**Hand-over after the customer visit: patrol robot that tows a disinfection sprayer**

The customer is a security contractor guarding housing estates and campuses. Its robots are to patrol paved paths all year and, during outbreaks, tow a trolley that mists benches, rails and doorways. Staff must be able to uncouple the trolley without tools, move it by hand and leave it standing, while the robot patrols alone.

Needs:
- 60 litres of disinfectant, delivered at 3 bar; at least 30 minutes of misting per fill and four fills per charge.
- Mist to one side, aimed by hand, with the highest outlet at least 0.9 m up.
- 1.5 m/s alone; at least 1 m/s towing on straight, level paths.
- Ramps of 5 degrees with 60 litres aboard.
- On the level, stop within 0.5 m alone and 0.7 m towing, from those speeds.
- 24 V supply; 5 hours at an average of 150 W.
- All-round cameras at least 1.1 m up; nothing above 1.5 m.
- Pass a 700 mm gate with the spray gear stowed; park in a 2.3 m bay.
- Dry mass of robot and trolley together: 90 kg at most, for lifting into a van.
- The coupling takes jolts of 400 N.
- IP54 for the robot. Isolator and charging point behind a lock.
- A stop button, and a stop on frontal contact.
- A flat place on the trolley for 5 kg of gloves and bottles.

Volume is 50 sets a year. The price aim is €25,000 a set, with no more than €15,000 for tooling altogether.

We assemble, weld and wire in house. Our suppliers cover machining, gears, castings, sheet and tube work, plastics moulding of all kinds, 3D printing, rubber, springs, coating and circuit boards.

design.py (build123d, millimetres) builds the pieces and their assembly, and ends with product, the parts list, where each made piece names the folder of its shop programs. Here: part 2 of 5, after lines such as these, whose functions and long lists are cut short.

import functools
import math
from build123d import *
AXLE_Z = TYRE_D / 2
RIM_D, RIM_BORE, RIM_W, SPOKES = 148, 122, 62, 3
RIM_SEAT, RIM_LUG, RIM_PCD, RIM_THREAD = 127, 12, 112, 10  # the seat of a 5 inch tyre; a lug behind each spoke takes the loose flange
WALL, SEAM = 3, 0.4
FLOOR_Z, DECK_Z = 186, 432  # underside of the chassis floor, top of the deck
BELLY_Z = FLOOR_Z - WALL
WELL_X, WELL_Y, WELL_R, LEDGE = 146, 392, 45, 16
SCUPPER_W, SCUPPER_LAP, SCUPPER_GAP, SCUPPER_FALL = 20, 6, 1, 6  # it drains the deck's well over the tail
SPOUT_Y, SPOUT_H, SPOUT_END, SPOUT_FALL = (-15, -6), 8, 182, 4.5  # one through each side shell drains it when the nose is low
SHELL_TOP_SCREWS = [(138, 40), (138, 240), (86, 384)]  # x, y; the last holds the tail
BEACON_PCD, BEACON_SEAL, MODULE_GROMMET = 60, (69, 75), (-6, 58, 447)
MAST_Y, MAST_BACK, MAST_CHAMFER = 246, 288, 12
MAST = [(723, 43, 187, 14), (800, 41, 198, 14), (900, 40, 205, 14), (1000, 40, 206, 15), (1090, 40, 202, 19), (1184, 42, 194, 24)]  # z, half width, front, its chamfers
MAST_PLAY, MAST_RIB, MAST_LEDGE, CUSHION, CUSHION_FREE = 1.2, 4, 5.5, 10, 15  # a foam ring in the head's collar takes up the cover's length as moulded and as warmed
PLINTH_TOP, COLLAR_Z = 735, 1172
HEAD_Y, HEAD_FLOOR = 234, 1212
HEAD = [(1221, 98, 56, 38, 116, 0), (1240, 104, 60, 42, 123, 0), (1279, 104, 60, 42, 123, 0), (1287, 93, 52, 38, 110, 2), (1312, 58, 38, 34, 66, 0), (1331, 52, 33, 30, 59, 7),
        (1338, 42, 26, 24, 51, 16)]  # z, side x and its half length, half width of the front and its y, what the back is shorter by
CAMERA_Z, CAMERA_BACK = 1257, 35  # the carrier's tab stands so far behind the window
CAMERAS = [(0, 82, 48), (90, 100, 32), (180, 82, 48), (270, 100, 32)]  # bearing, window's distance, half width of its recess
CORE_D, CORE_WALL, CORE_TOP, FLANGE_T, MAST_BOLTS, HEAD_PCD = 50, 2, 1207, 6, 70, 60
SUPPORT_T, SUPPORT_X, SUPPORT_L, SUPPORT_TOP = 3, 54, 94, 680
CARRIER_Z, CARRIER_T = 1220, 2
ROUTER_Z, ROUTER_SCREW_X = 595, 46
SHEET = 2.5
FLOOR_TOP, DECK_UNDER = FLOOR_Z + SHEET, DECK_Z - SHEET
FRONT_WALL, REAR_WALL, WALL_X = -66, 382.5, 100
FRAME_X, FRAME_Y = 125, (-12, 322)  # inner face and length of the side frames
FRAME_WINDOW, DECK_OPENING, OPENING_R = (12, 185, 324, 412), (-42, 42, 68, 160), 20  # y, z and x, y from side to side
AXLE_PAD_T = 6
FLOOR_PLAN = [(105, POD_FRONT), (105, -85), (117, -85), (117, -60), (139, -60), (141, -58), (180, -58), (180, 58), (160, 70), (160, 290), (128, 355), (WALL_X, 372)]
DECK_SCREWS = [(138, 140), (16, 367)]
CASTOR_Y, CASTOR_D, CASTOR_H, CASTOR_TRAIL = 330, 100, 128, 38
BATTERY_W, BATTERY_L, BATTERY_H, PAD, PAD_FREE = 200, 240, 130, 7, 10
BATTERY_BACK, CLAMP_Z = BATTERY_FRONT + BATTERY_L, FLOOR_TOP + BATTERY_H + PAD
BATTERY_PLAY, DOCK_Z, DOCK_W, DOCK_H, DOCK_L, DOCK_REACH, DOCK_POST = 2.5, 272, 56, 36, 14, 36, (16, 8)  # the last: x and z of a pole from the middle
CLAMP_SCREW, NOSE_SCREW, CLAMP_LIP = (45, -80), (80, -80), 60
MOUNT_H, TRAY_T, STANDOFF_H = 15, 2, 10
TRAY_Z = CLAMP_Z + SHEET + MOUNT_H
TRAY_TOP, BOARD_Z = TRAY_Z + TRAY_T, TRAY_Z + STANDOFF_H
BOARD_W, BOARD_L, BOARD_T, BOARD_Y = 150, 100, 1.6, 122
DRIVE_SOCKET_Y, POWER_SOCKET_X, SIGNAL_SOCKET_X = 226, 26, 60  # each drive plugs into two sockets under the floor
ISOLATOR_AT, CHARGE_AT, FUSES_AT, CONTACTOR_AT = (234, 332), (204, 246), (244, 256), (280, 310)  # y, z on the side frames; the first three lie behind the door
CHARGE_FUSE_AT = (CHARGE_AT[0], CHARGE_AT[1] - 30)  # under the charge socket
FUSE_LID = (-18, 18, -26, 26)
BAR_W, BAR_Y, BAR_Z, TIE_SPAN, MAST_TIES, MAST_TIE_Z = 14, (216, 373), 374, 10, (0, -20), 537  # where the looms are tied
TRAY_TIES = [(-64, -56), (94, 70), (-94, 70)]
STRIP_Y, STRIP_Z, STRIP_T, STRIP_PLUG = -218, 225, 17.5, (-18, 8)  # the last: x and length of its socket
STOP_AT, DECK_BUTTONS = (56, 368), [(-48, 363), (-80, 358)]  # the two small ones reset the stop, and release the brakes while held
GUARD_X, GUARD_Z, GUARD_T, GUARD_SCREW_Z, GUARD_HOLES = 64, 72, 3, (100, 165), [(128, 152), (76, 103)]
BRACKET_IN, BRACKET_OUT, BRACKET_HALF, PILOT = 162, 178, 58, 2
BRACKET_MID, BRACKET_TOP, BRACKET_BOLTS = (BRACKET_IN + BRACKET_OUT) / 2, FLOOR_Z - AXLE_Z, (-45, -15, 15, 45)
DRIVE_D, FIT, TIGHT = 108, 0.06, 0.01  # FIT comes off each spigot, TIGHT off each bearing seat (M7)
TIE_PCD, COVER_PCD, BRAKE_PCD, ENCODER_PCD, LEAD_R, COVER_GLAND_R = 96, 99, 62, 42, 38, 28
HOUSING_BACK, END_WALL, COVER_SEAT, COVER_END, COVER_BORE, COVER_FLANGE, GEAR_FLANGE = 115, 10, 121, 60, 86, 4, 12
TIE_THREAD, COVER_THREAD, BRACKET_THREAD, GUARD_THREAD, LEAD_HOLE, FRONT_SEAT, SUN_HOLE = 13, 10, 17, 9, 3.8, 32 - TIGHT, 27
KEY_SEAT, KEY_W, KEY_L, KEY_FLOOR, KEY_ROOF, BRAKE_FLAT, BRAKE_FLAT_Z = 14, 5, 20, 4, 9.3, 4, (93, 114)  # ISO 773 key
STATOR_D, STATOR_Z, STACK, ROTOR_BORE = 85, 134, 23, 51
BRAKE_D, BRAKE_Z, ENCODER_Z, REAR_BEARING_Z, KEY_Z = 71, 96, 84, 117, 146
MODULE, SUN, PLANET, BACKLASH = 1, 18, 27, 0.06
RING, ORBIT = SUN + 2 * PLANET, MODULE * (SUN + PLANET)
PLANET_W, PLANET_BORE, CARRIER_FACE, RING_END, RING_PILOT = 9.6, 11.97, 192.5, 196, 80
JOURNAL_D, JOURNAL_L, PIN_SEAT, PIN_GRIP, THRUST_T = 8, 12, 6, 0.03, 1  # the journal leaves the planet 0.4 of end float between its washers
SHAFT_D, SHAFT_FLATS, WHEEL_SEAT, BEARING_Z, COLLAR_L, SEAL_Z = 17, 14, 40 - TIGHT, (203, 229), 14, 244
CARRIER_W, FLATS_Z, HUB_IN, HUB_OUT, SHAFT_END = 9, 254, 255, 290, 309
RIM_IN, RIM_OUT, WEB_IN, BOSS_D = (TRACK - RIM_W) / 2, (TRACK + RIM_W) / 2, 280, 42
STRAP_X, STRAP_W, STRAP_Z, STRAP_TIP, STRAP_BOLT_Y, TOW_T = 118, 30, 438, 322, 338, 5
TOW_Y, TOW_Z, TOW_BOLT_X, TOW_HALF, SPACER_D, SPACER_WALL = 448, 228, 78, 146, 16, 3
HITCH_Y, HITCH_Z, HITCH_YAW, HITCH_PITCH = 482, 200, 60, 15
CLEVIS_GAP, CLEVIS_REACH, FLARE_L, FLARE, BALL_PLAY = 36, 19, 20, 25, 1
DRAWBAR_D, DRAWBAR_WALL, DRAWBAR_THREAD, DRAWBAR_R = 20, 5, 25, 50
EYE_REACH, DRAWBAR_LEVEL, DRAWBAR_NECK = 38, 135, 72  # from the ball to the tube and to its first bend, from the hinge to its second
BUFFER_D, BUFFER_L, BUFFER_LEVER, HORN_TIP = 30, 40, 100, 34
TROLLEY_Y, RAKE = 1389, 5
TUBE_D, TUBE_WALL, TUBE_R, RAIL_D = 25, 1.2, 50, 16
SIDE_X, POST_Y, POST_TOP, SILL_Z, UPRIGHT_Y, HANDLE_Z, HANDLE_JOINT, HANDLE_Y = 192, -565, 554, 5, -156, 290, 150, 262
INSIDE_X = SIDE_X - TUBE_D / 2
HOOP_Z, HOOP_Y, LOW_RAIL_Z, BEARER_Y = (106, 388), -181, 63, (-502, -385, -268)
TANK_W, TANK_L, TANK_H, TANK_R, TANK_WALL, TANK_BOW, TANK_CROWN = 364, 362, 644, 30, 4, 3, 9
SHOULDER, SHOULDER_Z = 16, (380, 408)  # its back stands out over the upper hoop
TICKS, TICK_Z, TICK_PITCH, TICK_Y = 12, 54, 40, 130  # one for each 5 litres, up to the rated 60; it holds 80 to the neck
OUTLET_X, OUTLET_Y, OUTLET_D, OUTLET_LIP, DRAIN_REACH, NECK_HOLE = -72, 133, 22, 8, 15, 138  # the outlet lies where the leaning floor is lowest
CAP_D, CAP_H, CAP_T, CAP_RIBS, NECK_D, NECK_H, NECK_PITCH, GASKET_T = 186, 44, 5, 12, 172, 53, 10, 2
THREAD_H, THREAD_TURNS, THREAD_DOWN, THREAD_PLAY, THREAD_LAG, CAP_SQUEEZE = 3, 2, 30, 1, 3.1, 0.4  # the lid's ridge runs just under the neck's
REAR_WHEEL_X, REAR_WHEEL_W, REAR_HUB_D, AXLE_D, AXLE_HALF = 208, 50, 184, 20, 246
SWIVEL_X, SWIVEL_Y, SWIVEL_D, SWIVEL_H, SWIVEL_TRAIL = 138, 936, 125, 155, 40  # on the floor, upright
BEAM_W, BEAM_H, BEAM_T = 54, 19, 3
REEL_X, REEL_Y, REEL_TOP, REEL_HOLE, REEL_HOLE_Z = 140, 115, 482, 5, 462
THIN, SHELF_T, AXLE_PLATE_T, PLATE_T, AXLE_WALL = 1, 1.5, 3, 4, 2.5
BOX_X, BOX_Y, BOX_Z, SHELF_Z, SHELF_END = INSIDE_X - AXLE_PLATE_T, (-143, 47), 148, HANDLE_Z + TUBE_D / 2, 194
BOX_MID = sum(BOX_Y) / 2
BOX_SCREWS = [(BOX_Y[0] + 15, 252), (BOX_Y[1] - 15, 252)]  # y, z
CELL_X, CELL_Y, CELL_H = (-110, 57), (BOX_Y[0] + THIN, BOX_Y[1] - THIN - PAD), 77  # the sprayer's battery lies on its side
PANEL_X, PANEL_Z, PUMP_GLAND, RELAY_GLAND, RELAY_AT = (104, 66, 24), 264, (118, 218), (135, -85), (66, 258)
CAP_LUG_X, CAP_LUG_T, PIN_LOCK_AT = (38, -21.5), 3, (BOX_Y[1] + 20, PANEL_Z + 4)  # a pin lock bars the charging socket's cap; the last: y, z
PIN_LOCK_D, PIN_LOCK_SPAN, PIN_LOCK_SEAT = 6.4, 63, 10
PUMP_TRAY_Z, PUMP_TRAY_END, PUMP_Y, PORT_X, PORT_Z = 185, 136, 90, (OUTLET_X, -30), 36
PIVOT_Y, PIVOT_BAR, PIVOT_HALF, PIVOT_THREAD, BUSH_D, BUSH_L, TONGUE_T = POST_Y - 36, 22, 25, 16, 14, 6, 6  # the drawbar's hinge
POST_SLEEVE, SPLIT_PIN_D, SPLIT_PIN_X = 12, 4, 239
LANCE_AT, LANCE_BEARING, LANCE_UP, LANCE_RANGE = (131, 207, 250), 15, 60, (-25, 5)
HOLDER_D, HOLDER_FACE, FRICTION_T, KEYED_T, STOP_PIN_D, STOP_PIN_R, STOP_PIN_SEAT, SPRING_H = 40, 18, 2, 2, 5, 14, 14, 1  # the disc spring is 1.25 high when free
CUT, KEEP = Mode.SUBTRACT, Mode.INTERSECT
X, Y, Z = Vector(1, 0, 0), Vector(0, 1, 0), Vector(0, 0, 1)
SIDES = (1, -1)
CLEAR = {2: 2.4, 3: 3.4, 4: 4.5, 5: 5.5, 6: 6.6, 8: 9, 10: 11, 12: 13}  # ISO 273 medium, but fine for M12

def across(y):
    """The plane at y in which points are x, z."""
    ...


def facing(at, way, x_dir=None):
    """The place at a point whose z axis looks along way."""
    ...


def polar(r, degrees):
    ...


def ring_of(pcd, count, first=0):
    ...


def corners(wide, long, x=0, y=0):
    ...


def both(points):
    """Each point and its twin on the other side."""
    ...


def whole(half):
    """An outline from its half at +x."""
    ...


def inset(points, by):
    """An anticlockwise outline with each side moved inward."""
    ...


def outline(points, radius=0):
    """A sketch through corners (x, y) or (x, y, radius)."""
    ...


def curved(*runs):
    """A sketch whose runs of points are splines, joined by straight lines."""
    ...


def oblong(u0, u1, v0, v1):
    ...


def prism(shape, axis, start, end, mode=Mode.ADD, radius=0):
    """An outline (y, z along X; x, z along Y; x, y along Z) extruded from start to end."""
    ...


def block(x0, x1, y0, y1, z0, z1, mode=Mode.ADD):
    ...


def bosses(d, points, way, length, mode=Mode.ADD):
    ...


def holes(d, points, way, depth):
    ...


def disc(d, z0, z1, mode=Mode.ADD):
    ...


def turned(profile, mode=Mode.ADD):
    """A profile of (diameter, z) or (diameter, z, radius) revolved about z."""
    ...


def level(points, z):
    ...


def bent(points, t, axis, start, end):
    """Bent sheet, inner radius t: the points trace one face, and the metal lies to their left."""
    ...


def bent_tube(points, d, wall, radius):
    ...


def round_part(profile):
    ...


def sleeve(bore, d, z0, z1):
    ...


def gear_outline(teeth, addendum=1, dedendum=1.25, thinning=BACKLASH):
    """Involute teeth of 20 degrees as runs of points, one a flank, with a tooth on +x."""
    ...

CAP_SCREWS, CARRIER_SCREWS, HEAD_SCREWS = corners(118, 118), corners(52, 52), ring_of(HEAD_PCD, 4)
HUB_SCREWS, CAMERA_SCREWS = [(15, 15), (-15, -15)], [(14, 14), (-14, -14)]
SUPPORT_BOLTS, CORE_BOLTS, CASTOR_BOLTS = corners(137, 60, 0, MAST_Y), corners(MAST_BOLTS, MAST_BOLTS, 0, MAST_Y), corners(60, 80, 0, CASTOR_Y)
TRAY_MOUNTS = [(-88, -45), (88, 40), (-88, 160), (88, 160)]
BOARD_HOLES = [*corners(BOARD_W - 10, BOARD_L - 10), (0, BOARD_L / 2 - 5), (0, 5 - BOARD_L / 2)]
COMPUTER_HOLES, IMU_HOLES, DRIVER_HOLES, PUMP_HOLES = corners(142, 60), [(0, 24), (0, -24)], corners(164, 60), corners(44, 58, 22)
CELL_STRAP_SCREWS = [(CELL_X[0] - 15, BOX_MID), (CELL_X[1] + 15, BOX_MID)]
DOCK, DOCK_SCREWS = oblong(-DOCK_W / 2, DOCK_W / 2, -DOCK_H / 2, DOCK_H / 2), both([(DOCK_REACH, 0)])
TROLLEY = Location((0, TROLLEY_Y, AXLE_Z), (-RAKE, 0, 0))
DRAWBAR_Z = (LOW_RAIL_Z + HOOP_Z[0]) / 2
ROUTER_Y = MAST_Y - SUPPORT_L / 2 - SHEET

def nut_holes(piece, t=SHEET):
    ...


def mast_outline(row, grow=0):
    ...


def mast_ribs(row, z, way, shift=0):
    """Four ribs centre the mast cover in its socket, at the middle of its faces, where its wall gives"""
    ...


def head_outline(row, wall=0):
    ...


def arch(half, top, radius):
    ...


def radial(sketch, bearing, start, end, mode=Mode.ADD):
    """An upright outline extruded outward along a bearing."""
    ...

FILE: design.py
def make_head_base():
    top = HEAD[0][0]
    with BuildPart() as base:
        loft([Pos(0, -HEAD_Y, z) * outline(mast_outline(MAST[-1], grow), 8) for z, grow in ((COLLAR_Z, 4.5), (COLLAR_Z + 20, 7), (CORE_TOP, 13))])
        loft([Plane.XY.offset(z) * outline(head_outline(HEAD[0], by), 8) for z, by in ((CORE_TOP, 20), (top, 9))])
        prism(head_outline(HEAD[0], 24), Z, HEAD_FLOOR, top, CUT, radius=4)
        extrude(Pos(0, -HEAD_Y, COLLAR_Z) * outline(mast_outline(MAST[-1], MAST_PLAY)), MAST[-1][0] + CUSHION - COLLAR_Z, dir=Z, mode=CUT)
        extrude(Pos(0, -HEAD_Y, COLLAR_Z) * outline(mast_outline(MAST[-1], -MAST_LEDGE)), CORE_TOP - COLLAR_Z, dir=Z, mode=CUT)
        mast_ribs(MAST[-1], MAST[-1][0] + (CUSHION - CUSHION_FREE) / 2, -Z, HEAD_Y)
        for bearing, reach, _ in CAMERAS:  # a hood with a window for each camera
            radial(arch(21, CAMERA_Z + 21, 20.5), bearing, reach - 6, reach)
            way = Vector(*polar(1, bearing))
            holes(32.2, [way * reach + Z * CAMERA_Z], -way, 3)
            holes(24, [way * reach + Z * CAMERA_Z], -way, 12)
        bosses(10, level(CAP_SCREWS, HEAD_FLOOR), Z, top - HEAD_FLOOR)
        holes(CLEAR[3], level(CAP_SCREWS, CORE_TOP), Z, 20)
        bosses(9, level(CARRIER_SCREWS, HEAD_FLOOR), Z, CARRIER_Z - HEAD_FLOOR)
        holes(4, level(CARRIER_SCREWS, CARRIER_Z), -Z, 8)
        holes(CLEAR[4], [(x, MAST_Y - HEAD_Y + y, CORE_TOP) for x, y in HEAD_SCREWS], Z, 6)
        holes(30, [(0, MAST_Y - HEAD_Y, CORE_TOP)], Z, 6)
    return base.part


# ======== Chassis: laser-cut, bent and welded steel
def make_chassis_tray():
    with BuildPart() as tray:
        bent([(FRONT_WALL, FLOOR_Z), (REAR_WALL, FLOOR_Z), (REAR_WALL, DECK_UNDER), (REAR_WALL - 24, DECK_UNDER)], SHEET, X, -WALL_X, WALL_X)
        prism(whole(FLOOR_PLAN), Z, FLOOR_Z, FLOOR_TOP)
        for s in SIDES:  # shoulders of the rear wall, clear of the stop button
            prism([(s * 30, DECK_Z), (s * 30, 412), (s * WALL_X, 398), (s * WALL_X, DECK_Z)], Y, 350, 390, CUT)
        prism(oblong(-84, 84, 322, 384), Y, 375, 390, CUT, radius=10)
        holes(CLEAR[8], level(both([(BRACKET_MID, y) for y in BRACKET_BOLTS]), FLOOR_Z), Z, SHEET)
        holes(CLEAR[8], both([(TOW_BOLT_X, REAR_WALL, TOW_Z)]), -Y, SHEET)
        holes(16.3, both([(POWER_SOCKET_X, DRIVE_SOCKET_Y, FLOOR_Z)]), Z, SHEET)
        holes(12.3, both([(SIGNAL_SOCKET_X, DRIVE_SOCKET_Y, FLOOR_Z)]), Z, SHEET)
        nut_holes("Chassis tray")
    return tray.part


def side_frame():
    with BuildPart() as frame:
        bent([(FRAME_X + SHEET, FLOOR_TOP), (FRAME_X + SHEET, DECK_UNDER - SHEET), (WELL_X + 1, DECK_UNDER - SHEET)], SHEET, Y, *FRAME_Y)
        prism(oblong(*FRAME_WINDOW), X, FRAME_X, FRAME_X + SHEET, CUT, radius=OPENING_R)
        block(WELL_X - SCUPPER_LAP - 1, WELL_X + 2, FRAME_Y[0] - 1, SPOUT_Y[1] + WALL + 0.5, DECK_UNDER - SHEET - 1, DECK_UNDER + 1, CUT)  # notch for the side shell's drain
    return frame.part


def make_left_frame():
    with BuildPart() as frame:
        add(side_frame())
        holes(22.3, [(FRAME_X, *ISOLATOR_AT)], X, SHEET)
        holes(20.3, [(FRAME_X, *CHARGE_AT)], X, SHEET)
        holes(12.3, [(FRAME_X, *CHARGE_FUSE_AT)], X, SHEET)
        prism(Pos(*FUSES_AT) * outline(inset(oblong(*FUSE_LID), -0.5), 3), X, FRAME_X, FRAME_X + SHEET, CUT)
        nut_holes("Left frame")
    return frame.part


def make_right_frame():
    with BuildPart() as frame:
        mirror(side_frame(), Plane.YZ)
        nut_holes("Right frame")
    return frame.part


def make_axle_pad():
    with BuildPart() as pad:
        prism(oblong(FRAME_X + SHEET, BRACKET_OUT + 2, 2 - BRACKET_HALF, BRACKET_HALF - 2), Z, FLOOR_TOP, FLOOR_TOP + AXLE_PAD_T, radius=4)
        holes(CLEAR[8], [(BRACKET_MID, y, FLOOR_TOP) for y in BRACKET_BOLTS], Z, AXLE_PAD_T)
    return pad.part


def make_axle_gusset():
    """It stands on the pad, and leads the wheel's moment up the side frame into the deck."""
    web, foot, top, toe = FRAME_X + SHEET, FLOOR_TOP + AXLE_PAD_T, DECK_UNDER - SHEET, BRACKET_OUT
    with BuildPart() as gusset:
        prism([(web, foot), (toe, foot), (toe, foot + 12, 5), (WELL_X - 1, 285, 40), (WELL_X - 1, top), (web + 5, top), (web, top - 5)], Y, -PLATE_T / 2, PLATE_T / 2)
    return gusset.part


def make_tow_stay():
    """It leads the tow bolt's pull into the side frame."""
    web = FRAME_X + SHEET
    with BuildPart() as stay:
        bent([(TOW_BOLT_X - 16, REAR_WALL), (WALL_X + 3, REAR_WALL), (web, FRAME_Y[1] + 4), (web, FRAME_Y[1] - 22)], SHEET, Z, -25, 25)
        holes(CLEAR[8], [(TOW_BOLT_X, REAR_WALL, 0)], Y, SHEET)
    return stay.part


def make_cable_bar():
    with BuildPart() as bar:
        block(-FRAME_X, FRAME_X, -BAR_W / 2, BAR_W / 2, -SHEET, 0)
        with GridLocations(TIE_SPAN, 0, 16, 1):
            Cylinder(CLEAR[4] / 2, 2 * SHEET, mode=CUT)
    return bar.part


def make_nose_bracket():
    """It carries chin and bumper, and is the battery's front wall: with the nose and this off, the battery slides out between the shells."""
    back, lip = FRONT_WALL + SHEET, FRONT_WALL - 24
    with BuildPart() as bracket:
        bent([(STRIP_Y, STRIP_Z + 12), (STRIP_Y, FLOOR_TOP), (back, FLOOR_TOP), (back, CLAMP_Z), (lip, CLAMP_Z)], SHEET, X, -92, 92)
        prism(whole([(34, -230), (34, -208), (48, -195), (68, -130), (68, -100), (78, lip), (92, lip), (92, -60)]), Z, FLOOR_Z, DECK_Z, KEEP)
        prism(whole([(92, FLOOR_Z), (92, 285), (CLAMP_LIP, 310), (CLAMP_LIP, DECK_Z)]), Y, -230, -60, KEEP)
        prism(oblong(-15, 15, -185, -110), Z, FLOOR_TOP, FLOOR_TOP + SHEET, CUT, radius=12)
        holes(10, [(STRIP_PLUG[0], STRIP_Y, STRIP_Z)], Y, SHEET)
        holes(CLEAR[5], level(both([NOSE_SCREW]), FLOOR_TOP), Z, SHEET)
        nut_holes("Nose bracket")
    return bracket.part


def make_castor_bracket():
    with BuildPart() as bracket:
        bent([(-58, FLOOR_Z), (-58, CASTOR_H), (58, CASTOR_H), (58, FLOOR_Z)], PLATE_T, Y, CASTOR_Y - 52, CASTOR_Y + 52)
        holes(CLEAR[8], level(CASTOR_BOLTS, CASTOR_H), Z, PLATE_T)
    return bracket.part


def make_deck():
    with BuildPart() as deck:
        prism(whole([(120, -50), (WELL_X, -20), (WELL_X, WELL_Y, WELL_R)]), Z, DECK_UNDER, DECK_Z)
        prism(oblong(*DECK_OPENING), Z, DECK_UNDER, DECK_Z, CUT, radius=OPENING_R)
        holes(CLEAR[5], level(both(DECK_SCREWS + SHELL_TOP_SCREWS[:2]), DECK_UNDER), Z, SHEET)
        nut_holes("Deck")
        holes(CLEAR[8], level([*SUPPORT_BOLTS, *both([(STRAP_X, STRAP_BOLT_Y)])], DECK_UNDER), Z, SHEET)
        holes(22.3, [(*STOP_AT, DECK_UNDER)], Z, SHEET)  # IEC 60947-5-1 panel hole
        holes(12.3, level(DECK_BUTTONS, DECK_UNDER), Z, SHEET)
    return deck.part


def make_battery_clamp():
    """A padded bridge, welded to the floor and by two ears to the side frames; its leg carries the battery's dock."""
    top = CLAMP_Z + SHEET
    with BuildPart() as clamp:
        bent([(0, CLAMP_Z), (BATTERY_BACK, CLAMP_Z), (BATTERY_BACK, FLOOR_TOP)], SHEET, X, -DOCK_REACH - 10, DOCK_REACH + 10)
        prism(Pos(0, DOCK_Z) * outline(inset(DOCK, -0.5), 3), Y, BATTERY_BACK, BATTERY_BACK + SHEET, CUT)
        prism(oblong(-WALL_X, WALL_X, FRONT_WALL, BATTERY_BACK - 12), Z, CLAMP_Z, top, radius=6)
        prism(oblong(-CLAMP_LIP, CLAMP_LIP, FRONT_WALL - 24, 0), Z, CLAMP_Z, top, radius=6)
        block(-FRAME_X, FRAME_X, FRAME_Y[0], FRAME_WINDOW[0] - 4, CLAMP_Z, top)
        for s in SIDES:
            prism(oblong(s * 34, s * 74, 20, 145), Z, CLAMP_Z, top, CUT, radius=12)
        holes(CLEAR[5], level(both([CLAMP_SCREW]), CLAMP_Z), Z, SHEET)
        nut_holes("Battery clamp")
    return clamp.part


def make_battery_guide():
    """Its mouth flares; it turns over for the other side."""
    x = BATTERY_W / 2 + BATTERY_PLAY
    with BuildPart() as guide:
        bent([(x, BATTERY_BACK - 10), (x, FRONT_WALL + 36), (x + 5, FRONT_WALL + 16)], SHEET, Z, -BAR_W / 2, BAR_W / 2)
    return guide.part


def make_battery_pad():
    with BuildPart() as pad:
        prism(oblong(-28, 28, -80, 80), Z, 0, PAD_FREE, radius=5)
    return pad.part


def make_electronics_tray():
    with BuildPart() as tray:
        prism(oblong(-104, 104, -68, 176), Z, TRAY_Z, TRAY_TOP, radius=8)
        holes(CLEAR[4], level(TRAY_MOUNTS + [(x + s * TIE_SPAN / 2, y) for x, y in TRAY_TIES for s in SIDES], TRAY_Z), Z, TRAY_T)
        holes(4.2, [(x, BOARD_Y + y, TRAY_Z) for x, y in BOARD_HOLES], Z, TRAY_T)
        nut_holes("Electronics tray", TRAY_T)
    return tray.part


def make_controller_board():
    with BuildPart() as board:
        block(-BOARD_W / 2, BOARD_W / 2, -BOARD_L / 2, BOARD_L / 2, 0, BOARD_T)
        holes(3.2, level(BOARD_HOLES, 0), Z, BOARD_T)
    return board.part


def make_mast_leg():
    """About the mast's axis."""
    x, top = SUPPORT_X - SUPPORT_T, SUPPORT_TOP - SUPPORT_T
    with BuildPart() as leg:
        bent([(22, top), (x, top), (x, DECK_Z), (80, DECK_Z)], SUPPORT_T, Y, -SUPPORT_L / 2, SUPPORT_L / 2)
        with Locations((0, -MAST_Y, 0)):
            holes(CLEAR[8], level(SUPPORT_BOLTS[:2], DECK_Z), Z, SUPPORT_T)
        nut_holes("Mast leg", SUPPORT_T)
    return leg.part


def make_router_plate():
    with BuildPart() as plate:
        prism(oblong(-SUPPORT_X - 5, SUPPORT_X + 5, ROUTER_Z - 70, ROUTER_Z + 65), Y, ROUTER_Y, ROUTER_Y + SHEET, radius=5)
        nut_holes("Router plate")
        holes(CLEAR[4], [(x + s * TIE_SPAN / 2, ROUTER_Y, MAST_TIE_Z) for x in MAST_TIES for s in SIDES], Y, SHEET)
    return plate.part


CORE_Z = (SUPPORT_TOP + FLANGE_T, CORE_TOP - FLANGE_T)


def make_mast_core():
    return sleeve(CORE_D - 2 * CORE_WALL, CORE_D, *CORE_Z)


def make_mast_foot():
    with BuildPart() as foot:
        prism(oblong(-46, 46, -46, 46), Z, 0, FLANGE_T, radius=8)
        holes(CLEAR[6], level(corners(MAST_BOLTS, MAST_BOLTS), 0), Z, FLANGE_T)
        disc(30, 0, FLANGE_T, CUT)
    return foot.part


def make_head_flange():
    with BuildPart() as flange:
        disc(70, 0, FLANGE_T)
        disc(30, 0, FLANGE_T, CUT)
        holes(4, level(HEAD_SCREWS, 0), Z, FLANGE_T)
    return flange.part


def make_camera_carrier():
    with BuildPart() as carrier:
        prism(oblong(-33, 33, -33, 33), Z, CARRIER_Z, CARRIER_Z + CARRIER_T, radius=4)
        for axis, (_, reach, _) in zip((Y, X), CAMERAS):
            bent(whole([(CAMERA_BACK - reach, CAMERA_Z + 20), (CAMERA_BACK - reach, CARRIER_Z)]), CARRIER_T, axis, -20, 20)
        for bearing, reach, _ in CAMERAS:
            with Locations(camera_place(bearing, reach - CAMERA_BACK)):
                holes(CLEAR[2], level(CAMERA_SCREWS, 0), -Z, CARRIER_T)
                holes(20, [(0, 0, 0)], -Z, CARRIER_T)
        holes(CLEAR[3], level(CARRIER_SCREWS, CARRIER_Z), Z, CARRIER_T)
        nut_holes("Camera carrier", CARRIER_T)
        holes(20, [(0, MAST_Y - HEAD_Y, CARRIER_Z)], Z, CARRIER_T)
    return carrier.part


def camera_place(bearing, reach):
    way = Vector(*polar(1, bearing))
    return facing(way * reach + Z * CAMERA_Z, way, Z.cross(way))


def make_motor_guard():
    """About its middle plane, so that it turns over for the other side."""
    with BuildPart() as guard:
        prism(oblong(GUARD_X, BRACKET_OUT, GUARD_Z, BELLY_Z - 1), Y, -GUARD_T / 2, GUARD_T / 2, radius=3)
        holes(CLEAR[4], [(BRACKET_MID, -GUARD_T / 2, z) for z in GUARD_SCREW_Z], Y, GUARD_T)
        holes(7, [(x, -GUARD_T / 2, z) for x, z in GUARD_HOLES], Y, GUARD_T)
    return guard.part


# ======== Tow bracket and drawbar
def make_tow_strap():
    with BuildPart() as strap:
        bent([(STRAP_TIP, STRAP_Z), (TOW_Y - TOW_T, STRAP_Z), (TOW_Y - TOW_T, HITCH_Z)], TOW_T, X, -STRAP_W / 2, STRAP_W / 2)
        fillet(strap.edges().filter_by(Axis.Z).group_by(Axis.Y)[0], 8)
        holes(CLEAR[8], [(0, STRAP_BOLT_Y, STRAP_Z)], Z, TOW_T)
    return strap.part


def make_tow_bar():
    low, horn = CLEVIS_Z[0] - TOW_T, HITCH_Z - BUFFER_D / 2 - 2
    with BuildPart() as bar:
        prism(whole([(22, low), (38, horn), (TOW_HALF, horn), (TOW_HALF, TOW_Z - 8), (STRAP_X + 8, TOW_Z + 13)]), Y, TOW_Y, TOW_Y + TOW_T, radius=5)
        holes(CLEAR[8], both([(TOW_BOLT_X, TOW_Y, TOW_Z)]), Y, TOW_T)
    return bar.part


YAW_WAY, BUFFER_WAY = Vector(polar(1, 90 - HITCH_YAW)), Vector(polar(1, 180 - HITCH_YAW))  # along the drawbar at its left stop, and square to it
BUFFER_SEAT = Y * HITCH_Y + YAW_WAY * BUFFER_LEVER - BUFFER_WAY * (DRAWBAR_D / 2 + BUFFER_L)


def make_buffer_horn():
    """It holds a buffer square to the drawbar, well away from the rod end's thread; it turns over for the other side"""
    tip, face = BUFFER_SEAT + YAW_WAY * HORN_TIP, TOW_Y + TOW_T
    root = tip - YAW_WAY * ((tip.Y - face - TOW_T * BUFFER_WAY.Y) / YAW_WAY.Y)
    with BuildPart() as horn:
        bent([(tip.X, face), (tip.X, tip.Y), (root.X, root.Y)], TOW_T, Z, -BUFFER_D / 2, BUFFER_D / 2)
        holes(CLEAR[8], [BUFFER_SEAT], -BUFFER_WAY, TOW_T)
    return horn.part


CLEVIS_Z = (HITCH_Z - CLEVIS_GAP / 2 - TOW_T, HITCH_Z + CLEVIS_GAP / 2 + TOW_T)


def make_clevis():
    """One of its two jaws, about the ball's height; the lip flares, and leads the rod end in."""
    back, mouth, (out, up) = CLEVIS_GAP / 2 + TOW_T, HITCH_Y + CLEVIS_REACH, polar(FLARE_L, FLARE)
    with BuildPart() as jaw:
        bent([(mouth + out, back + up), (mouth, back), (TOW_Y + TOW_T, back)], TOW_T, X, -17, 17)
        fillet([edge for edge in jaw.edges().filter_by(Plane.YZ) if edge.center().Y > mouth + out], 10)
        holes(12.3, [(0, HITCH_Y, back)], -Z, TOW_T)
    return jaw.part


def make_tow_spacer():
    return sleeve(SPACER_D - 2 * SPACER_WALL, SPACER_D, 0, TOW_Y - REAR_WALL - SHEET)


DRAWBAR_PATH = [*((0, HITCH_Y + y, HITCH_Z) for y in (EYE_REACH, DRAWBAR_LEVEL)), *(tuple((TROLLEY * Pos(0, PIVOT_Y - y, DRAWBAR_Z)).position) for y in (DRAWBAR_NECK, PIVOT_BAR / 2))]


def make_drawbar():
    """A swan neck, in the robot's frame."""
    with BuildPart() as bar:
        add(bent_tube(DRAWBAR_PATH, DRAWBAR_D, DRAWBAR_WALL, DRAWBAR_R))
        holes(12, DRAWBAR_PATH[:1], Y, DRAWBAR_THREAD)
    return bar.part


def make_pivot_bar():
    with BuildPart() as bar:
        Box(PIVOT_BAR, PIVOT_BAR, 2 * PIVOT_HALF)
        for s in SIDES:
            holes(10, [(0, 0, s * PIVOT_HALF)], -s * Z, PIVOT_THREAD)
    return bar.part


def make_pivot_tongue():
    """It reaches between the two front rails, which end the drawbar's swing."""
    with BuildPart() as tongue:
        prism(oblong(2 - PIVOT_HALF, PIVOT_HALF - 2, PIVOT_Y + PIVOT_BAR / 2, POST_Y + 7), Z, -TONGUE_T / 2, TONGUE_T / 2, radius=2)
    return tongue.part


def make_pivot_cheek():
    low, high = LOW_RAIL_Z, HOOP_Z[0]
    with BuildPart() as cheek:
        prism([(PIVOT_Y - 18, DRAWBAR_Z - 14, 12), (POST_Y - 2, low - 14), (POST_Y - 2, high + 14), (PIVOT_Y - 18, DRAWBAR_Z + 14, 12)], X, -PLATE_T / 2, PLATE_T / 2)
        holes(RAIL_D, [(-PLATE_T, POST_Y, z) for z in (low, high)], X, 2 * PLATE_T)
        holes(BUSH_D + 0.6, [(-PLATE_T, PIVOT_Y, DRAWBAR_Z)], X, 2 * PLATE_T)
    return cheek.part


# ======== Wheel drive. A turned piece has an outside and a bore, each as (diameter, z) with z rising
SPIGOT = DRIVE_D - FIT
MOTOR_FACE, RING_FACE = BRACKET_IN + PILOT, BRACKET_OUT - PILOT
SUN_Z, COVER_GLANDS = (MOTOR_FACE + 9, CARRIER_FACE - 0.5), [(16, COVER_GLAND_R), (12, -COVER_GLAND_R)]  # thread, y
TIES, COVER_BOLTS, BRAKE_BOLTS, PLANET_PINS = ring_of(TIE_PCD, 4, 45), ring_of(COVER_PCD, 4), ring_of(BRAKE_PCD, 3), ring_of(ORBIT, 3)
PHASE_LEADS, HALL_LEAD = [(x, LEAD_R - 0.3) for x in (-5, 0, 5)], (0, -LEAD_R)


def bracket_outline():
    return outline(whole([(BRACKET_HALF, -BRACKET_HALF, 20), (BRACKET_HALF, BRACKET_TOP)]))


def make_axle_bracket():
    with BuildPart() as bracket:
        prism(bracket_outline(), Z, BRACKET_IN, BRACKET_OUT)
        turned([(0, BRACKET_IN), (DRIVE_D + 0.8, BRACKET_IN), (DRIVE_D, BRACKET_IN + 0.4), (DRIVE_D, MOTOR_FACE), (FRONT_SEAT + 0.8, MOTOR_FACE), (FRONT_SEAT, MOTOR_FACE + 0.4), (FRONT_SEAT, SUN_Z[0]),  # 6002 seat
                (SUN_HOLE, SUN_Z[0]), (SUN_HOLE, RING_FACE), (DRIVE_D, RING_FACE), (DRIVE_D, BRACKET_OUT - 0.4), (DRIVE_D + 0.8, BRACKET_OUT), (0, BRACKET_OUT)], CUT)
        holes(CLEAR[5], level(TIES, BRACKET_IN), Z, 16)
        holes(8, [(x, BRACKET_TOP, BRACKET_MID) for x in BRACKET_BOLTS], -Y, BRACKET_THREAD)
        for s in SIDES:
            holes(4, [(s * BRACKET_HALF, z - AXLE_Z, BRACKET_MID) for z in GUARD_SCREW_Z], -s * X, GUARD_THREAD)
    return bracket.part


HOUSING_OUT = [(COVER_BORE - FIT - 1, HOUSING_BACK), (COVER_BORE - FIT, HOUSING_BACK + 0.5), (COVER_BORE - FIT, COVER_SEAT), (SPIGOT - 1, COVER_SEAT), (SPIGOT, COVER_SEAT + 0.5), (SPIGOT, MOTOR_FACE - 0.5), (SPIGOT - 1, MOTOR_FACE)]
HOUSING_BORE = [(23, HOUSING_BACK), (23, REAR_BEARING_Z), (28 - TIGHT, REAR_BEARING_Z), (28 - TIGHT, 124.5), (29, 125), (82.6, 125), (82.6, STATOR_Z), (STATOR_D + 0.05, STATOR_Z), (STATOR_D + 0.05, MOTOR_FACE - 0.5), (STATOR_D + 1, MOTOR_FACE)]
O_GROOVE = (83.7, 117, 119)  # bottom diameter, from, to: a cord of 1.5 squeezed by a quarter


def make_motor_housing():
    with BuildPart() as housing:
        turned(HOUSING_OUT + HOUSING_BORE[::-1])
        add(sleeve(O_GROOVE[0], 90, *O_GROOVE[1:]), mode=CUT)
        holes(5, level(TIES, MOTOR_FACE), -Z, TIE_THREAD)
        holes(4, level(COVER_BOLTS, COVER_SEAT), Z, COVER_THREAD)
        holes(3, level(BRAKE_BOLTS, HOUSING_BACK), Z, END_WALL)
        holes(LEAD_HOLE, level([*PHASE_LEADS, HALL_LEAD], HOUSING_BACK), Z, END_WALL)
    return housing.part


COVER_OUT = [(87, COVER_END), (91, COVER_END + 2), (91, COVER_SEAT - COVER_FLANGE), (DRIVE_D - 1, COVER_SEAT - COVER_FLANGE), (DRIVE_D, COVER_SEAT - 3.5), (DRIVE_D, COVER_SEAT - 0.5), (DRIVE_D - 1, COVER_SEAT)]
COVER_IN = [(0, COVER_END + 7), (COVER_BORE, COVER_END + 7), (COVER_BORE, COVER_SEAT - 1.5), (COVER_BORE + 1.2, COVER_SEAT)]


def make_motor_cover():
    with BuildPart() as cover:
        turned([(0, COVER_END), *COVER_OUT, *COVER_IN[::-1]])
        holes(CLEAR[4], level(COVER_BOLTS, COVER_SEAT), -Z, COVER_FLANGE)
        for thread, y in COVER_GLANDS:  # EN 60423, pitch 1.5
            holes(thread, [(0, y, COVER_END)], Z, 7)
    return cover.part


ROTOR_SHAFT = [(5, 86), (6, 86.5), (6, 96), (9, 96), (9.96, 96.5), (9.96, 116), (11, 116), (12.01, 116.5), (12.01, 125), (13.4, 125), (13.96, 125.3), (13.96, 163), (15.01, 163.6), (15.01, SUN_Z[0])]


def make_rotor_shaft():
    with BuildPart() as shaft:
        turned([(0, ROTOR_SHAFT[0][1]), *ROTOR_SHAFT, (0, SUN_Z[0])])
        prism(curved(*gear_outline(SUN)), Z, *SUN_Z)
        block(-6, 6, BRAKE_FLAT, 6, *BRAKE_FLAT_Z, CUT)
        with BuildSketch(across(KEY_SEAT / 2)):
            with Locations((0, KEY_Z)):
                SlotOverall(KEY_L, KEY_W, rotation=90)
        extrude(amount=KEY_SEAT / 2 - KEY_FLOOR, mode=CUT)
    return shaft.part


ROTOR_HUB_OUT = [(54, 129), (55, 129.5), (55, STATOR_Z - 2), (ROTOR_BORE - 0.04, STATOR_Z - 2), (ROTOR_BORE - 0.04, 159), (50, 159.5), (24, 159.5), (24, 163)]
ROTOR_HUB_BORE = [(KEY_SEAT, 129), (KEY_SEAT, 163)]


def make_rotor_hub():
    with BuildPart() as hub:
        turned(ROTOR_HUB_OUT + ROTOR_HUB_BORE[::-1])
        block(0, KEY_ROOF, -KEY_W / 2, KEY_W / 2, HOUSING_BACK, MOTOR_FACE, CUT)
    return hub.part


def make_planet_gear():
    with BuildPart() as gear:
        prism(curved(*gear_outline(PLANET)), Z, 0, PLANET_W)
        turned([(0, 0), (PLANET_BORE, 0), (PLANET_BORE, PLANET_W - 0.4), (PLANET_BORE + 0.8, PLANET_W), (0, PLANET_W)], CUT)
    return gear.part


PLANET_PIN = [(12, -JOURNAL_L - 2.5), (12, -JOURNAL_L), (JOURNAL_D, -JOURNAL_L), (JOURNAL_D, -0.3), (JOURNAL_D - 0.6, 0), (PIN_SEAT + PIN_GRIP, 0), (PIN_SEAT + PIN_GRIP, CARRIER_W - 1.2), (PIN_SEAT - 0.6, CARRIER_W - 0.5)]


def make_planet_pin():
    """The needles' raceway, hardened and ground; its shoulder stops on the carrier's face, and its end stays inside the carrier."""
    return round_part([(0, PLANET_PIN[0][1]), *PLANET_PIN, (0, PLANET_PIN[-1][1])])


RING_OUT = [(SPIGOT - 1, RING_FACE), (SPIGOT, RING_FACE + 0.5), (SPIGOT, RING_END - 0.5), (SPIGOT - 1, RING_END)]
RING_BORE = [(70.4, RING_FACE), (70.4, RING_END - 3), (RING_PILOT, RING_END - 3), (RING_PILOT, RING_END - 0.5), (RING_PILOT + 1, RING_END)]
RING_GAPS = [p for flank in gear_outline(RING, 1.25, 0.9, -BACKLASH) for p in flank[::2]]


def make_ring_gear():
    with BuildPart() as gear:
        turned(RING_OUT + RING_BORE[::-1])
        holes(CLEAR[5], level(TIES, RING_FACE), Z, RING_END - RING_FACE)
        prism(RING_GAPS, Z, RING_FACE, RING_END, CUT)
    return gear.part


GEAR_HOUSING_OUT = [(RING_PILOT - 1, RING_END - 2.5), (RING_PILOT - FIT, RING_END - 2), (RING_PILOT - FIT, RING_END), (DRIVE_D - 1, RING_END), (DRIVE_D, RING_END + 0.5), (DRIVE_D, 207), (DRIVE_D - 2, 208), (80, 208), (54, 232), (54, 250), (52, 251)]
GEAR_HOUSING_BORE = [(65, RING_END - 2.5), (64, RING_END - 2), (64, 202.5), (41, 202.5), (WHEEL_SEAT, BEARING_Z[0]), (WHEEL_SEAT, BEARING_Z[0] + 12), (35, BEARING_Z[0] + 12),
                     (35, BEARING_Z[1]), (WHEEL_SEAT, BEARING_Z[1]), (WHEEL_SEAT, SEAL_Z - 0.3), (40.6, SEAL_Z), (42, SEAL_Z), (42, 250.5), (43, 251)]


def make_gear_housing():
    with BuildPart() as housing:
        turned(GEAR_HOUSING_OUT + GEAR_HOUSING_BORE[::-1])
        holes(CLEAR[5], level(TIES, RING_END), Z, GEAR_FLANGE)
    return housing.part


WHEEL_SHAFT = [(57, CARRIER_FACE), (58, CARRIER_FACE + 0.5), (58, 201), (57, 201.5), (23, 201.5), (23, BEARING_Z[0]), (SHAFT_D + 0.01, BEARING_Z[0]), (SHAFT_D + 0.01, BEARING_Z[1] + 12),
               (SHAFT_D - FIT, BEARING_Z[1] + 12.5), (SHAFT_D - FIT, HUB_OUT - 2), (SHAFT_D - 1, HUB_OUT - 1.5), (12, HUB_OUT - 1.5), (12, SHAFT_END - 1.2), (9.6, SHAFT_END)]


def make_wheel_shaft():
    """Planet carrier and wheel shaft in one."""
    with BuildPart() as shaft:
        turned([(0, CARRIER_FACE), *WHEEL_SHAFT, (0, SHAFT_END)])
        holes(PIN_SEAT, level(PLANET_PINS, CARRIER_FACE), Z, CARRIER_W)  # reamed H7
        for s in SIDES:
            block(-10, 10, s * SHAFT_FLATS / 2, s * 10, FLATS_Z, HUB_OUT, CUT)
    return shaft.part


COLLAR_OUT = [(23.6, 0), (25, 1.2), (25, COLLAR_L - 1.2), (23.6, COLLAR_L)]
COLLAR_BORE = [(SHAFT_D + 0.7, 0), (SHAFT_D + 0.1, 0.3), (SHAFT_D + 0.1, COLLAR_L - 0.3), (SHAFT_D + 0.7, COLLAR_L)]


def make_shaft_collar():
    return round_part(COLLAR_OUT + COLLAR_BORE[::-1])


RIM_LIP = 4
RIM_BACK, RIM_SCREWS = RIM_IN + RIM_LIP, ring_of(RIM_PCD, SPOKES, 14)
RIM_EDGE = [(RIM_SEAT - 2, RIM_BACK), (RIM_SEAT, RIM_BACK + 3), (RIM_SEAT, RIM_OUT - RIM_LIP), (RIM_D, RIM_OUT - RIM_LIP), (RIM_D, RIM_OUT - 2), (RIM_D - 4, RIM_OUT)]
SPOKE_FACE, NUT_WELL = RIM_OUT - 5, 30


def spoke_windows():
    """The three openings between the swept spokes."""
    with BuildSketch() as windows:
        Circle(RIM_BORE / 2 - 1)
        Circle(BOSS_D / 2 + 5, mode=CUT)
        for k in range(SPOKES):
            a = 360 * k / SPOKES
            SlotArc(Edge.make_three_point_arc(polar(16, a + 38), polar(42, a + 26), polar(66, a)), 18, mode=CUT)
        fillet(windows.vertices(), 7)
    return windows.sketch


def hub_bore():
    with BuildSketch() as bore:
        Circle(SHAFT_D / 2)
        Rectangle(SHAFT_D + 1, SHAFT_FLATS + FIT, mode=KEEP)
    return bore.sketch


def rim_pocket():
    with BuildSketch() as pocket:
        Circle(RIM_BORE / 2)
        with Locations(RIM_SCREWS):
            Circle(RIM_LUG / 2, mode=CUT)
        fillet([v for v in pocket.vertices() if any((Vector(v) - Vector(p)).length < RIM_LUG / 2 + 0.1 for p in RIM_SCREWS)], 8.5)
    return pocket.sketch


def make_rim():
    """The tyre slides onto the bed from behind, and the loose flange clamps it."""
    with BuildPart() as rim:
        turned([(0, RIM_BACK), *RIM_EDGE, (RIM_BORE, RIM_OUT), (RIM_BORE, SPOKE_FACE), (BOSS_D, SPOKE_FACE), (BOSS_D, RIM_OUT), (NUT_WELL, RIM_OUT), (NUT_WELL, HUB_OUT), (0, HUB_OUT)])
        prism(rim_pocket(), Z, RIM_BACK, WEB_IN, CUT)
        disc(BOSS_D, HUB_IN, WEB_IN)
        prism(spoke_windows(), Z, WEB_IN - 1, SPOKE_FACE, CUT)
        prism(hub_bore(), Z, HUB_IN, HUB_OUT, CUT)
        holes(5, level(RIM_SCREWS, RIM_BACK), Z, RIM_THREAD)
    return rim.part


def make_rim_flange():
    with BuildPart() as flange:
        disc(RIM_D, RIM_IN, RIM_BACK)
        disc(62, RIM_IN, RIM_BACK, CUT)  # round the gear housing
        holes(CLEAR[5], level(RIM_SCREWS, RIM_IN), Z, RIM_LIP)
    return flange.part


# ======== Trolley
SIDE_PATH = [(0, POST_Y, POST_TOP), (0, POST_Y, SILL_Z), (0, UPRIGHT_Y, SILL_Z), (0, UPRIGHT_Y, HANDLE_Z), (0, HANDLE_JOINT, HANDLE_Z)]
BOW_PATH = whole([(SIDE_X, HANDLE_JOINT, HANDLE_Z), (SIDE_X, HANDLE_Y, HANDLE_Z)])
NUT_COLLAR = 2
COPE = 10  # a notched tube ends so far from the middle of the one it meets
LOWER_HOOP_PATH = whole([(SIDE_X, POST_Y + COPE, HOOP_Z[0]), (SIDE_X, HOOP_Y, HOOP_Z[0])])
UPPER_HOOP_PATH = whole([(SIDE_X, POST_Y + TUBE_D / 2 + NUT_COLLAR, HOOP_Z[1]), (SIDE_X, HOOP_Y, HOOP_Z[1])])


def make_side_tube():
    with BuildPart() as tube:
        add(bent_tube(SIDE_PATH, TUBE_D, TUBE_WALL, TUBE_R))
        holes(POST_SLEEVE, [(0, POST_Y - TUBE_D, HOOP_Z[1])], Y, 2 * TUBE_D)
    return tube.part


def make_handle_bow():
    return bent_tube(BOW_PATH, TUBE_D, TUBE_WALL, TUBE_R)


def make_lower_hoop():
    with BuildPart() as hoop:
        add(bent_tube(LOWER_HOOP_PATH, RAIL_D, TUBE_WALL, TUBE_R))
        holes(TUBE_D, both([(SIDE_X, POST_Y, HOOP_Z[0] - RAIL_D)]), Z, 2 * RAIL_D)
    return hoop.part


def make_upper_hoop():
    return bent_tube(UPPER_HOOP_PATH, RAIL_D, TUBE_WALL, TUBE_R)


def make_cross_rail():
    with BuildPart() as rail:
        bosses(RAIL_D, [(COPE - SIDE_X, 0, 0)], X, 2 * (SIDE_X - COPE))
        holes(RAIL_D - 2 * TUBE_WALL, [(-SIDE_X, 0, 0)], X, 2 * SIDE_X)
        holes(TUBE_D, both([(SIDE_X, 0, -RAIL_D)]), Z, 2 * RAIL_D)
    return rail.part


def make_reel_post():
    with BuildPart() as post:
        add(sleeve(TUBE_D - 2 * TUBE_WALL, TUBE_D, PUMP_TRAY_Z, REEL_TOP))
        holes(REEL_HOLE, [(0, -TUBE_D, REEL_HOLE_Z)], Y, 2 * TUBE_D)
    return post.part

def make_castor_beam():
    """Each flange ends in a saddle that lies round the side tube, and is welded to it on both faces."""
    with BuildPart() as beam:
        bent(whole([(-BEAM_W / 2, BEAM_H), (-BEAM_W / 2, 0)]), BEAM_T, X, -INSIDE_X + 0.5, INSIDE_X - 0.5)
        for s in SIDES:
            y = s * (BEAM_W - BEAM_T) / 2
            z = AXLE_Z - SWIVEL_H + SILL_Z / math.cos(math.radians(RAKE)) + (TROLLEY_Y - SWIVEL_Y - y) * math.tan(math.radians(RAKE))  # of the tube's axis
            saddle = [(INSIDE_X - 16, BEAM_H), (INSIDE_X - 0.5, z - 3), (SIDE_X + 4, z), (SIDE_X + 4, z + 20, 4), (INSIDE_X + 2, z + 20, 10)]
            for k in SIDES:
                prism(outline([(k * p[0], *p[1:]) for p in saddle]), Y, y - BEAM_T / 2, y + BEAM_T / 2)
            holes(TUBE_D + 0.4, both([(SIDE_X, y - BEAM_T / 2, z)]), Y, BEAM_T)
        holes(12.5, both([(SWIVEL_X, 0, 0)]), Z, BEAM_T)
    return beam.part


def make_axle_plate():
    top = BOX_Z + 3
    with BuildPart() as plate:
        prism([(UPRIGHT_Y - 8, 62), (-70, 62), (-24, -24, 20), (24, -24, 20), (24, top), (UPRIGHT_Y - 8, top)], X, -AXLE_PLATE_T / 2, AXLE_PLATE_T / 2, radius=5)
        prism([(-88, 84), (-56, 84), (-26, 28), (4, 28), (4, 124), (-56, 124)], X, -PLATE_T, PLATE_T, CUT, radius=8)  # behind the wheel
        holes(AXLE_D + 0.3, [(-PLATE_T, 0, 0)], X, 2 * PLATE_T)
    return plate.part


def make_trolley_axle():
    with BuildPart() as axle:
        add(sleeve(AXLE_D - 2 * AXLE_WALL, AXLE_D, -AXLE_HALF, AXLE_HALF))
        holes(SPLIT_PIN_D, [(0, AXLE_D, s * SPLIT_PIN_X) for s in SIDES], -Y, 2 * AXLE_D)
    return axle.part


def make_battery_box():
    front, back = BOX_Y
    with BuildPart() as box:
        bent([(front, SHELF_Z), (front, BOX_Z), (back, BOX_Z), (back, SHELF_Z)], THIN, X, -BOX_X, BOX_X)
        z = BOX_SCREWS[0][1]
        for s in SIDES:  # reliefs beside the tabs that take the covers
            block(s * (BOX_X - 5), s * (BOX_X + 1), front - 1, back + 1, z - 16, z + 16, CUT)
        bent(whole([(-BOX_X, front + 24), (-BOX_X, front)]), THIN, Z, z - 14, z + 14)
        bent(whole([(BOX_X, back - 24), (BOX_X, back)]), THIN, Z, z - 14, z + 14)
        nut_holes("Battery box", THIN)
        holes(12.3, [(PANEL_X[0], back, PANEL_Z), (PANEL_X[1], back, PANEL_Z), (PUMP_GLAND[0], back, PUMP_GLAND[1])], -Y, THIN)
        holes(16.3, [(PANEL_X[2], back, PANEL_Z)], -Y, THIN)
        holes(CLEAR[4], [(RELAY_AT[0], front, RELAY_AT[1] + 22)], Y, THIN)
        holes(12.3, [(*RELAY_GLAND, BOX_Z)], Z, THIN)
        holes(CLEAR[5], level(CELL_STRAP_SCREWS, BOX_Z), Z, THIN)
    return box.part


def make_box_cover():
    with BuildPart() as cover:
        prism(oblong(*BOX_Y, BOX_Z + 3.5, SHELF_Z - 0.5), X, -THIN / 2, THIN / 2, radius=3)
        holes(CLEAR[4], [(-THIN, y, z) for y, z in BOX_SCREWS], X, 2 * THIN)
    return cover.part


def make_cap_lug():
    """Two stand beside the charging socket, and take the pin lock."""
    y, z = PIN_LOCK_AT
    with BuildPart() as lug:
        prism([(BOX_Y[1], z - 8), (y + 8, z - 8, 5), (y + 8, z + 8, 5), (BOX_Y[1], z + 8)], X, -CAP_LUG_T / 2, CAP_LUG_T / 2)
        holes(PIN_LOCK_D + 0.5, [(-CAP_LUG_T, y, z)], X, 2 * CAP_LUG_T)
    return lug.part


def make_shelf():
    with BuildPart() as shelf:
        prism(oblong(-SIDE_X - 1, SIDE_X + 1, BOX_Y[0] - 3, SHELF_END), Z, SHELF_Z, SHELF_Z + SHELF_T, radius=6)
        holes(TUBE_D + 0.4, both([(REEL_X, REEL_Y, SHELF_Z)]), Z, SHELF_T)
    return shelf.part


def make_pump_tray():
    with BuildPart() as tray:
        bent([(PUMP_TRAY_END, PUMP_TRAY_Z - 26), (PUMP_TRAY_END, PUMP_TRAY_Z), (BOX_Y[1], PUMP_TRAY_Z), (BOX_Y[1], PUMP_TRAY_Z - 26)], SHELF_T, X, -REEL_X - 20, REEL_X + 20)
        holes(CLEAR[4], [(x, PUMP_Y + y, PUMP_TRAY_Z) for x, y in PUMP_HOLES], -Z, SHELF_T)
        holes(8, both([(REEL_X + 8, PUMP_TRAY_END, PUMP_TRAY_Z - 15)]), -Y, SHELF_T)
    return tray.part


def make_battery_strap():
    (left, right), floor = CELL_X, BOX_Z + THIN
    with BuildPart() as strap:
        bent([(left - 25, floor), (left, floor), (left, floor + CELL_H), (right, floor + CELL_H), (right, floor), (right + 25, floor)], SHELF_T, Y, BOX_MID - 15, BOX_MID + 15)
        nut_holes("Battery strap", SHELF_T)
    return strap.part


NECK_TOP, NECK_ROOT = TANK_H + NECK_H, NECK_D - 2 * THREAD_H
CAP_UNDER = CAP_H - CAP_T - GASKET_T  # the lid's rim lies so far under its gasket


def neck_thread(root, way, z):
    """A coarse ridge on the diameter root, outward (way 1) or inward; it begins at z, in the mould's parting plane."""
    section = [(root / 2 + way * u, z + v) for u, v in ((-1, -2.7), (THREAD_H, -0.9), (THREAD_H, 0.9), (-1, 2.7))]
    path = Edge.make_helix(NECK_PITCH, THREAD_TURNS * NECK_PITCH, root / 2, (0, 0, z)).rotate(Axis.Z, 90)
    sweep(Plane.YZ * outline(section), path, is_frenet=True)


def tank_section(wall, longer):
    """Four bowed sides."""
    x, front, back = TANK_W / 2 - wall, wall - TANK_L / 2, TANK_L / 2 + longer - wall
    ends = inset(oblong(-x, x, front, back), TANK_BOW)
    with BuildSketch() as section:
        with BuildLine():
            for k, middle in enumerate([(-x, longer / 2), (0, front), (x, longer / 2), (0, back)]):
                ThreePointArc(ends[k - 1], middle, ends[k])
        make_face()
        fillet(section.vertices(), TANK_R + 4 - wall)
    return section.sketch


def tank_body(wall):
    low, high = (z + wall / 4 for z in SHOULDER_Z)
    lower, upper, neck = tank_section(wall, 0), tank_section(wall, SHOULDER), NECK_ROOT - 2 * wall
    with BuildPart() as tank:
        prism(lower, Z, wall, low)
        loft([Plane.XY.offset(low) * lower, Plane.XY.offset(high) * upper])
        prism(upper, Z, high, TANK_H - wall)
        rims = tank.edges().group_by(Axis.Z)
        fillet(rims[0] + rims[-1], TANK_R - wall)
        turned([(0, TANK_H - wall), (TANK_L - 2 * TANK_R - 6, TANK_H - wall), (neck, TANK_H + TANK_CROWN - wall, 4 + wall), (neck, NECK_TOP - wall, 7 - wall), (0, NECK_TOP - wall)])
    return tank.part


def moulded_tank():
    with BuildPart() as ticks:
        for k in range(TICKS):
            z = TICK_Z + k * TICK_PITCH
            block(-TANK_W / 2, TANK_BOW + 2 - TANK_W / 2, TICK_Y - 12 * (1 + k % 2), TICK_Y, z - 1.5, z + 1.5)
        prism(tank_section(0.5, 0), Z, 0, SHOULDER_Z[0], CUT)
        prism(tank_section(0.5, SHOULDER), Z, SHOULDER_Z[0], TANK_H, CUT)
    with BuildPart() as tank:
        add(tank_body(0))
        add(ticks.part, mode=CUT)
        neck_thread(NECK_ROOT, 1, NECK_TOP - THREAD_DOWN)
    return tank.part


def make_tank():
    """Its neck and two turns of coarse thread are moulded on."""
    with BuildPart() as tank:
        add(moulded_tank())
        add(tank_body(TANK_WALL), mode=CUT)
        holes(NECK_HOLE, [(0, 0, NECK_TOP)], -Z, 2 * TANK_WALL)
        holes(OUTLET_D, [(OUTLET_X, OUTLET_Y, 0)], Z, 2 * TANK_WALL)
    return tank.part


def make_tank_cap():
    with BuildPart() as cap:
        turned([(0, 0), (CAP_D + 7, 0, 1.5), (CAP_D + 7, 6, 2), (CAP_D, 6), (CAP_D, CAP_H, 9), (0, CAP_H)])
        with PolarLocations(0, CAP_RIBS):
            add(extrude(across(-2) * outline([(CAP_D / 2 - 2, 6), (CAP_D / 2 + 3, 6), (CAP_D / 2 + 2, CAP_H - 9), (CAP_D / 2 - 2, CAP_H - 4)]), 4, dir=Y, mode=Mode.PRIVATE))
        bore = NECK_D + THREAD_PLAY
        turned([(0, 0), (bore + 2, 0), (bore, 1), (bore, CAP_H - CAP_T), (2, CAP_H - CAP_T), (2, CAP_H), (0, CAP_H)], CUT)  # with its breather
        neck_thread(bore, -1, CAP_UNDER + CAP_SQUEEZE - THREAD_DOWN - THREAD_LAG)
    return cap.part


def make_cap_gasket():
    return sleeve(NECK_HOLE - 2, NECK_D + THREAD_PLAY + 0.08, 0, GASKET_T)


def make_beacon_gasket():
    return sleeve(*BEACON_SEAL, 0, GASKET_T)


def make_lance_lug():
    """About the lance's pivot; the slot limits the tilt."""
    face, top, (cos, sin) = -HOLDER_FACE - FRICTION_T, SHELF_Z - LANCE_AT[2], polar(1, LANCE_BEARING)
    bow, under = (INSIDE_X - LANCE_AT[0] + (face - PLATE_T) * sin) / cos, top - TUBE_D  # an arm reaches under the handle
    with BuildPart() as lug:
        prism([(-20, -20, 18), (12, -20, 18), (bow + 15, under - 6), (bow + 15, under), (bow, under, TUBE_D / 2), (bow, top), (-20, top)], Y, face - PLATE_T, face)
        holes(8.4, [(0, face, 0)], -Y, PLATE_T)
        with BuildSketch(across(face)):
            first, last = LANCE_UP - 90 - LANCE_RANGE[1] + 1, LANCE_UP - 90 - LANCE_RANGE[0] - 1
            SlotArc(Edge.make_three_point_arc(*(polar(STOP_PIN_R, a) for a in (first, (first + last) / 2, last))), STOP_PIN_D + 0.5)
        extrude(amount=PLATE_T, mode=CUT)
    return lug.part
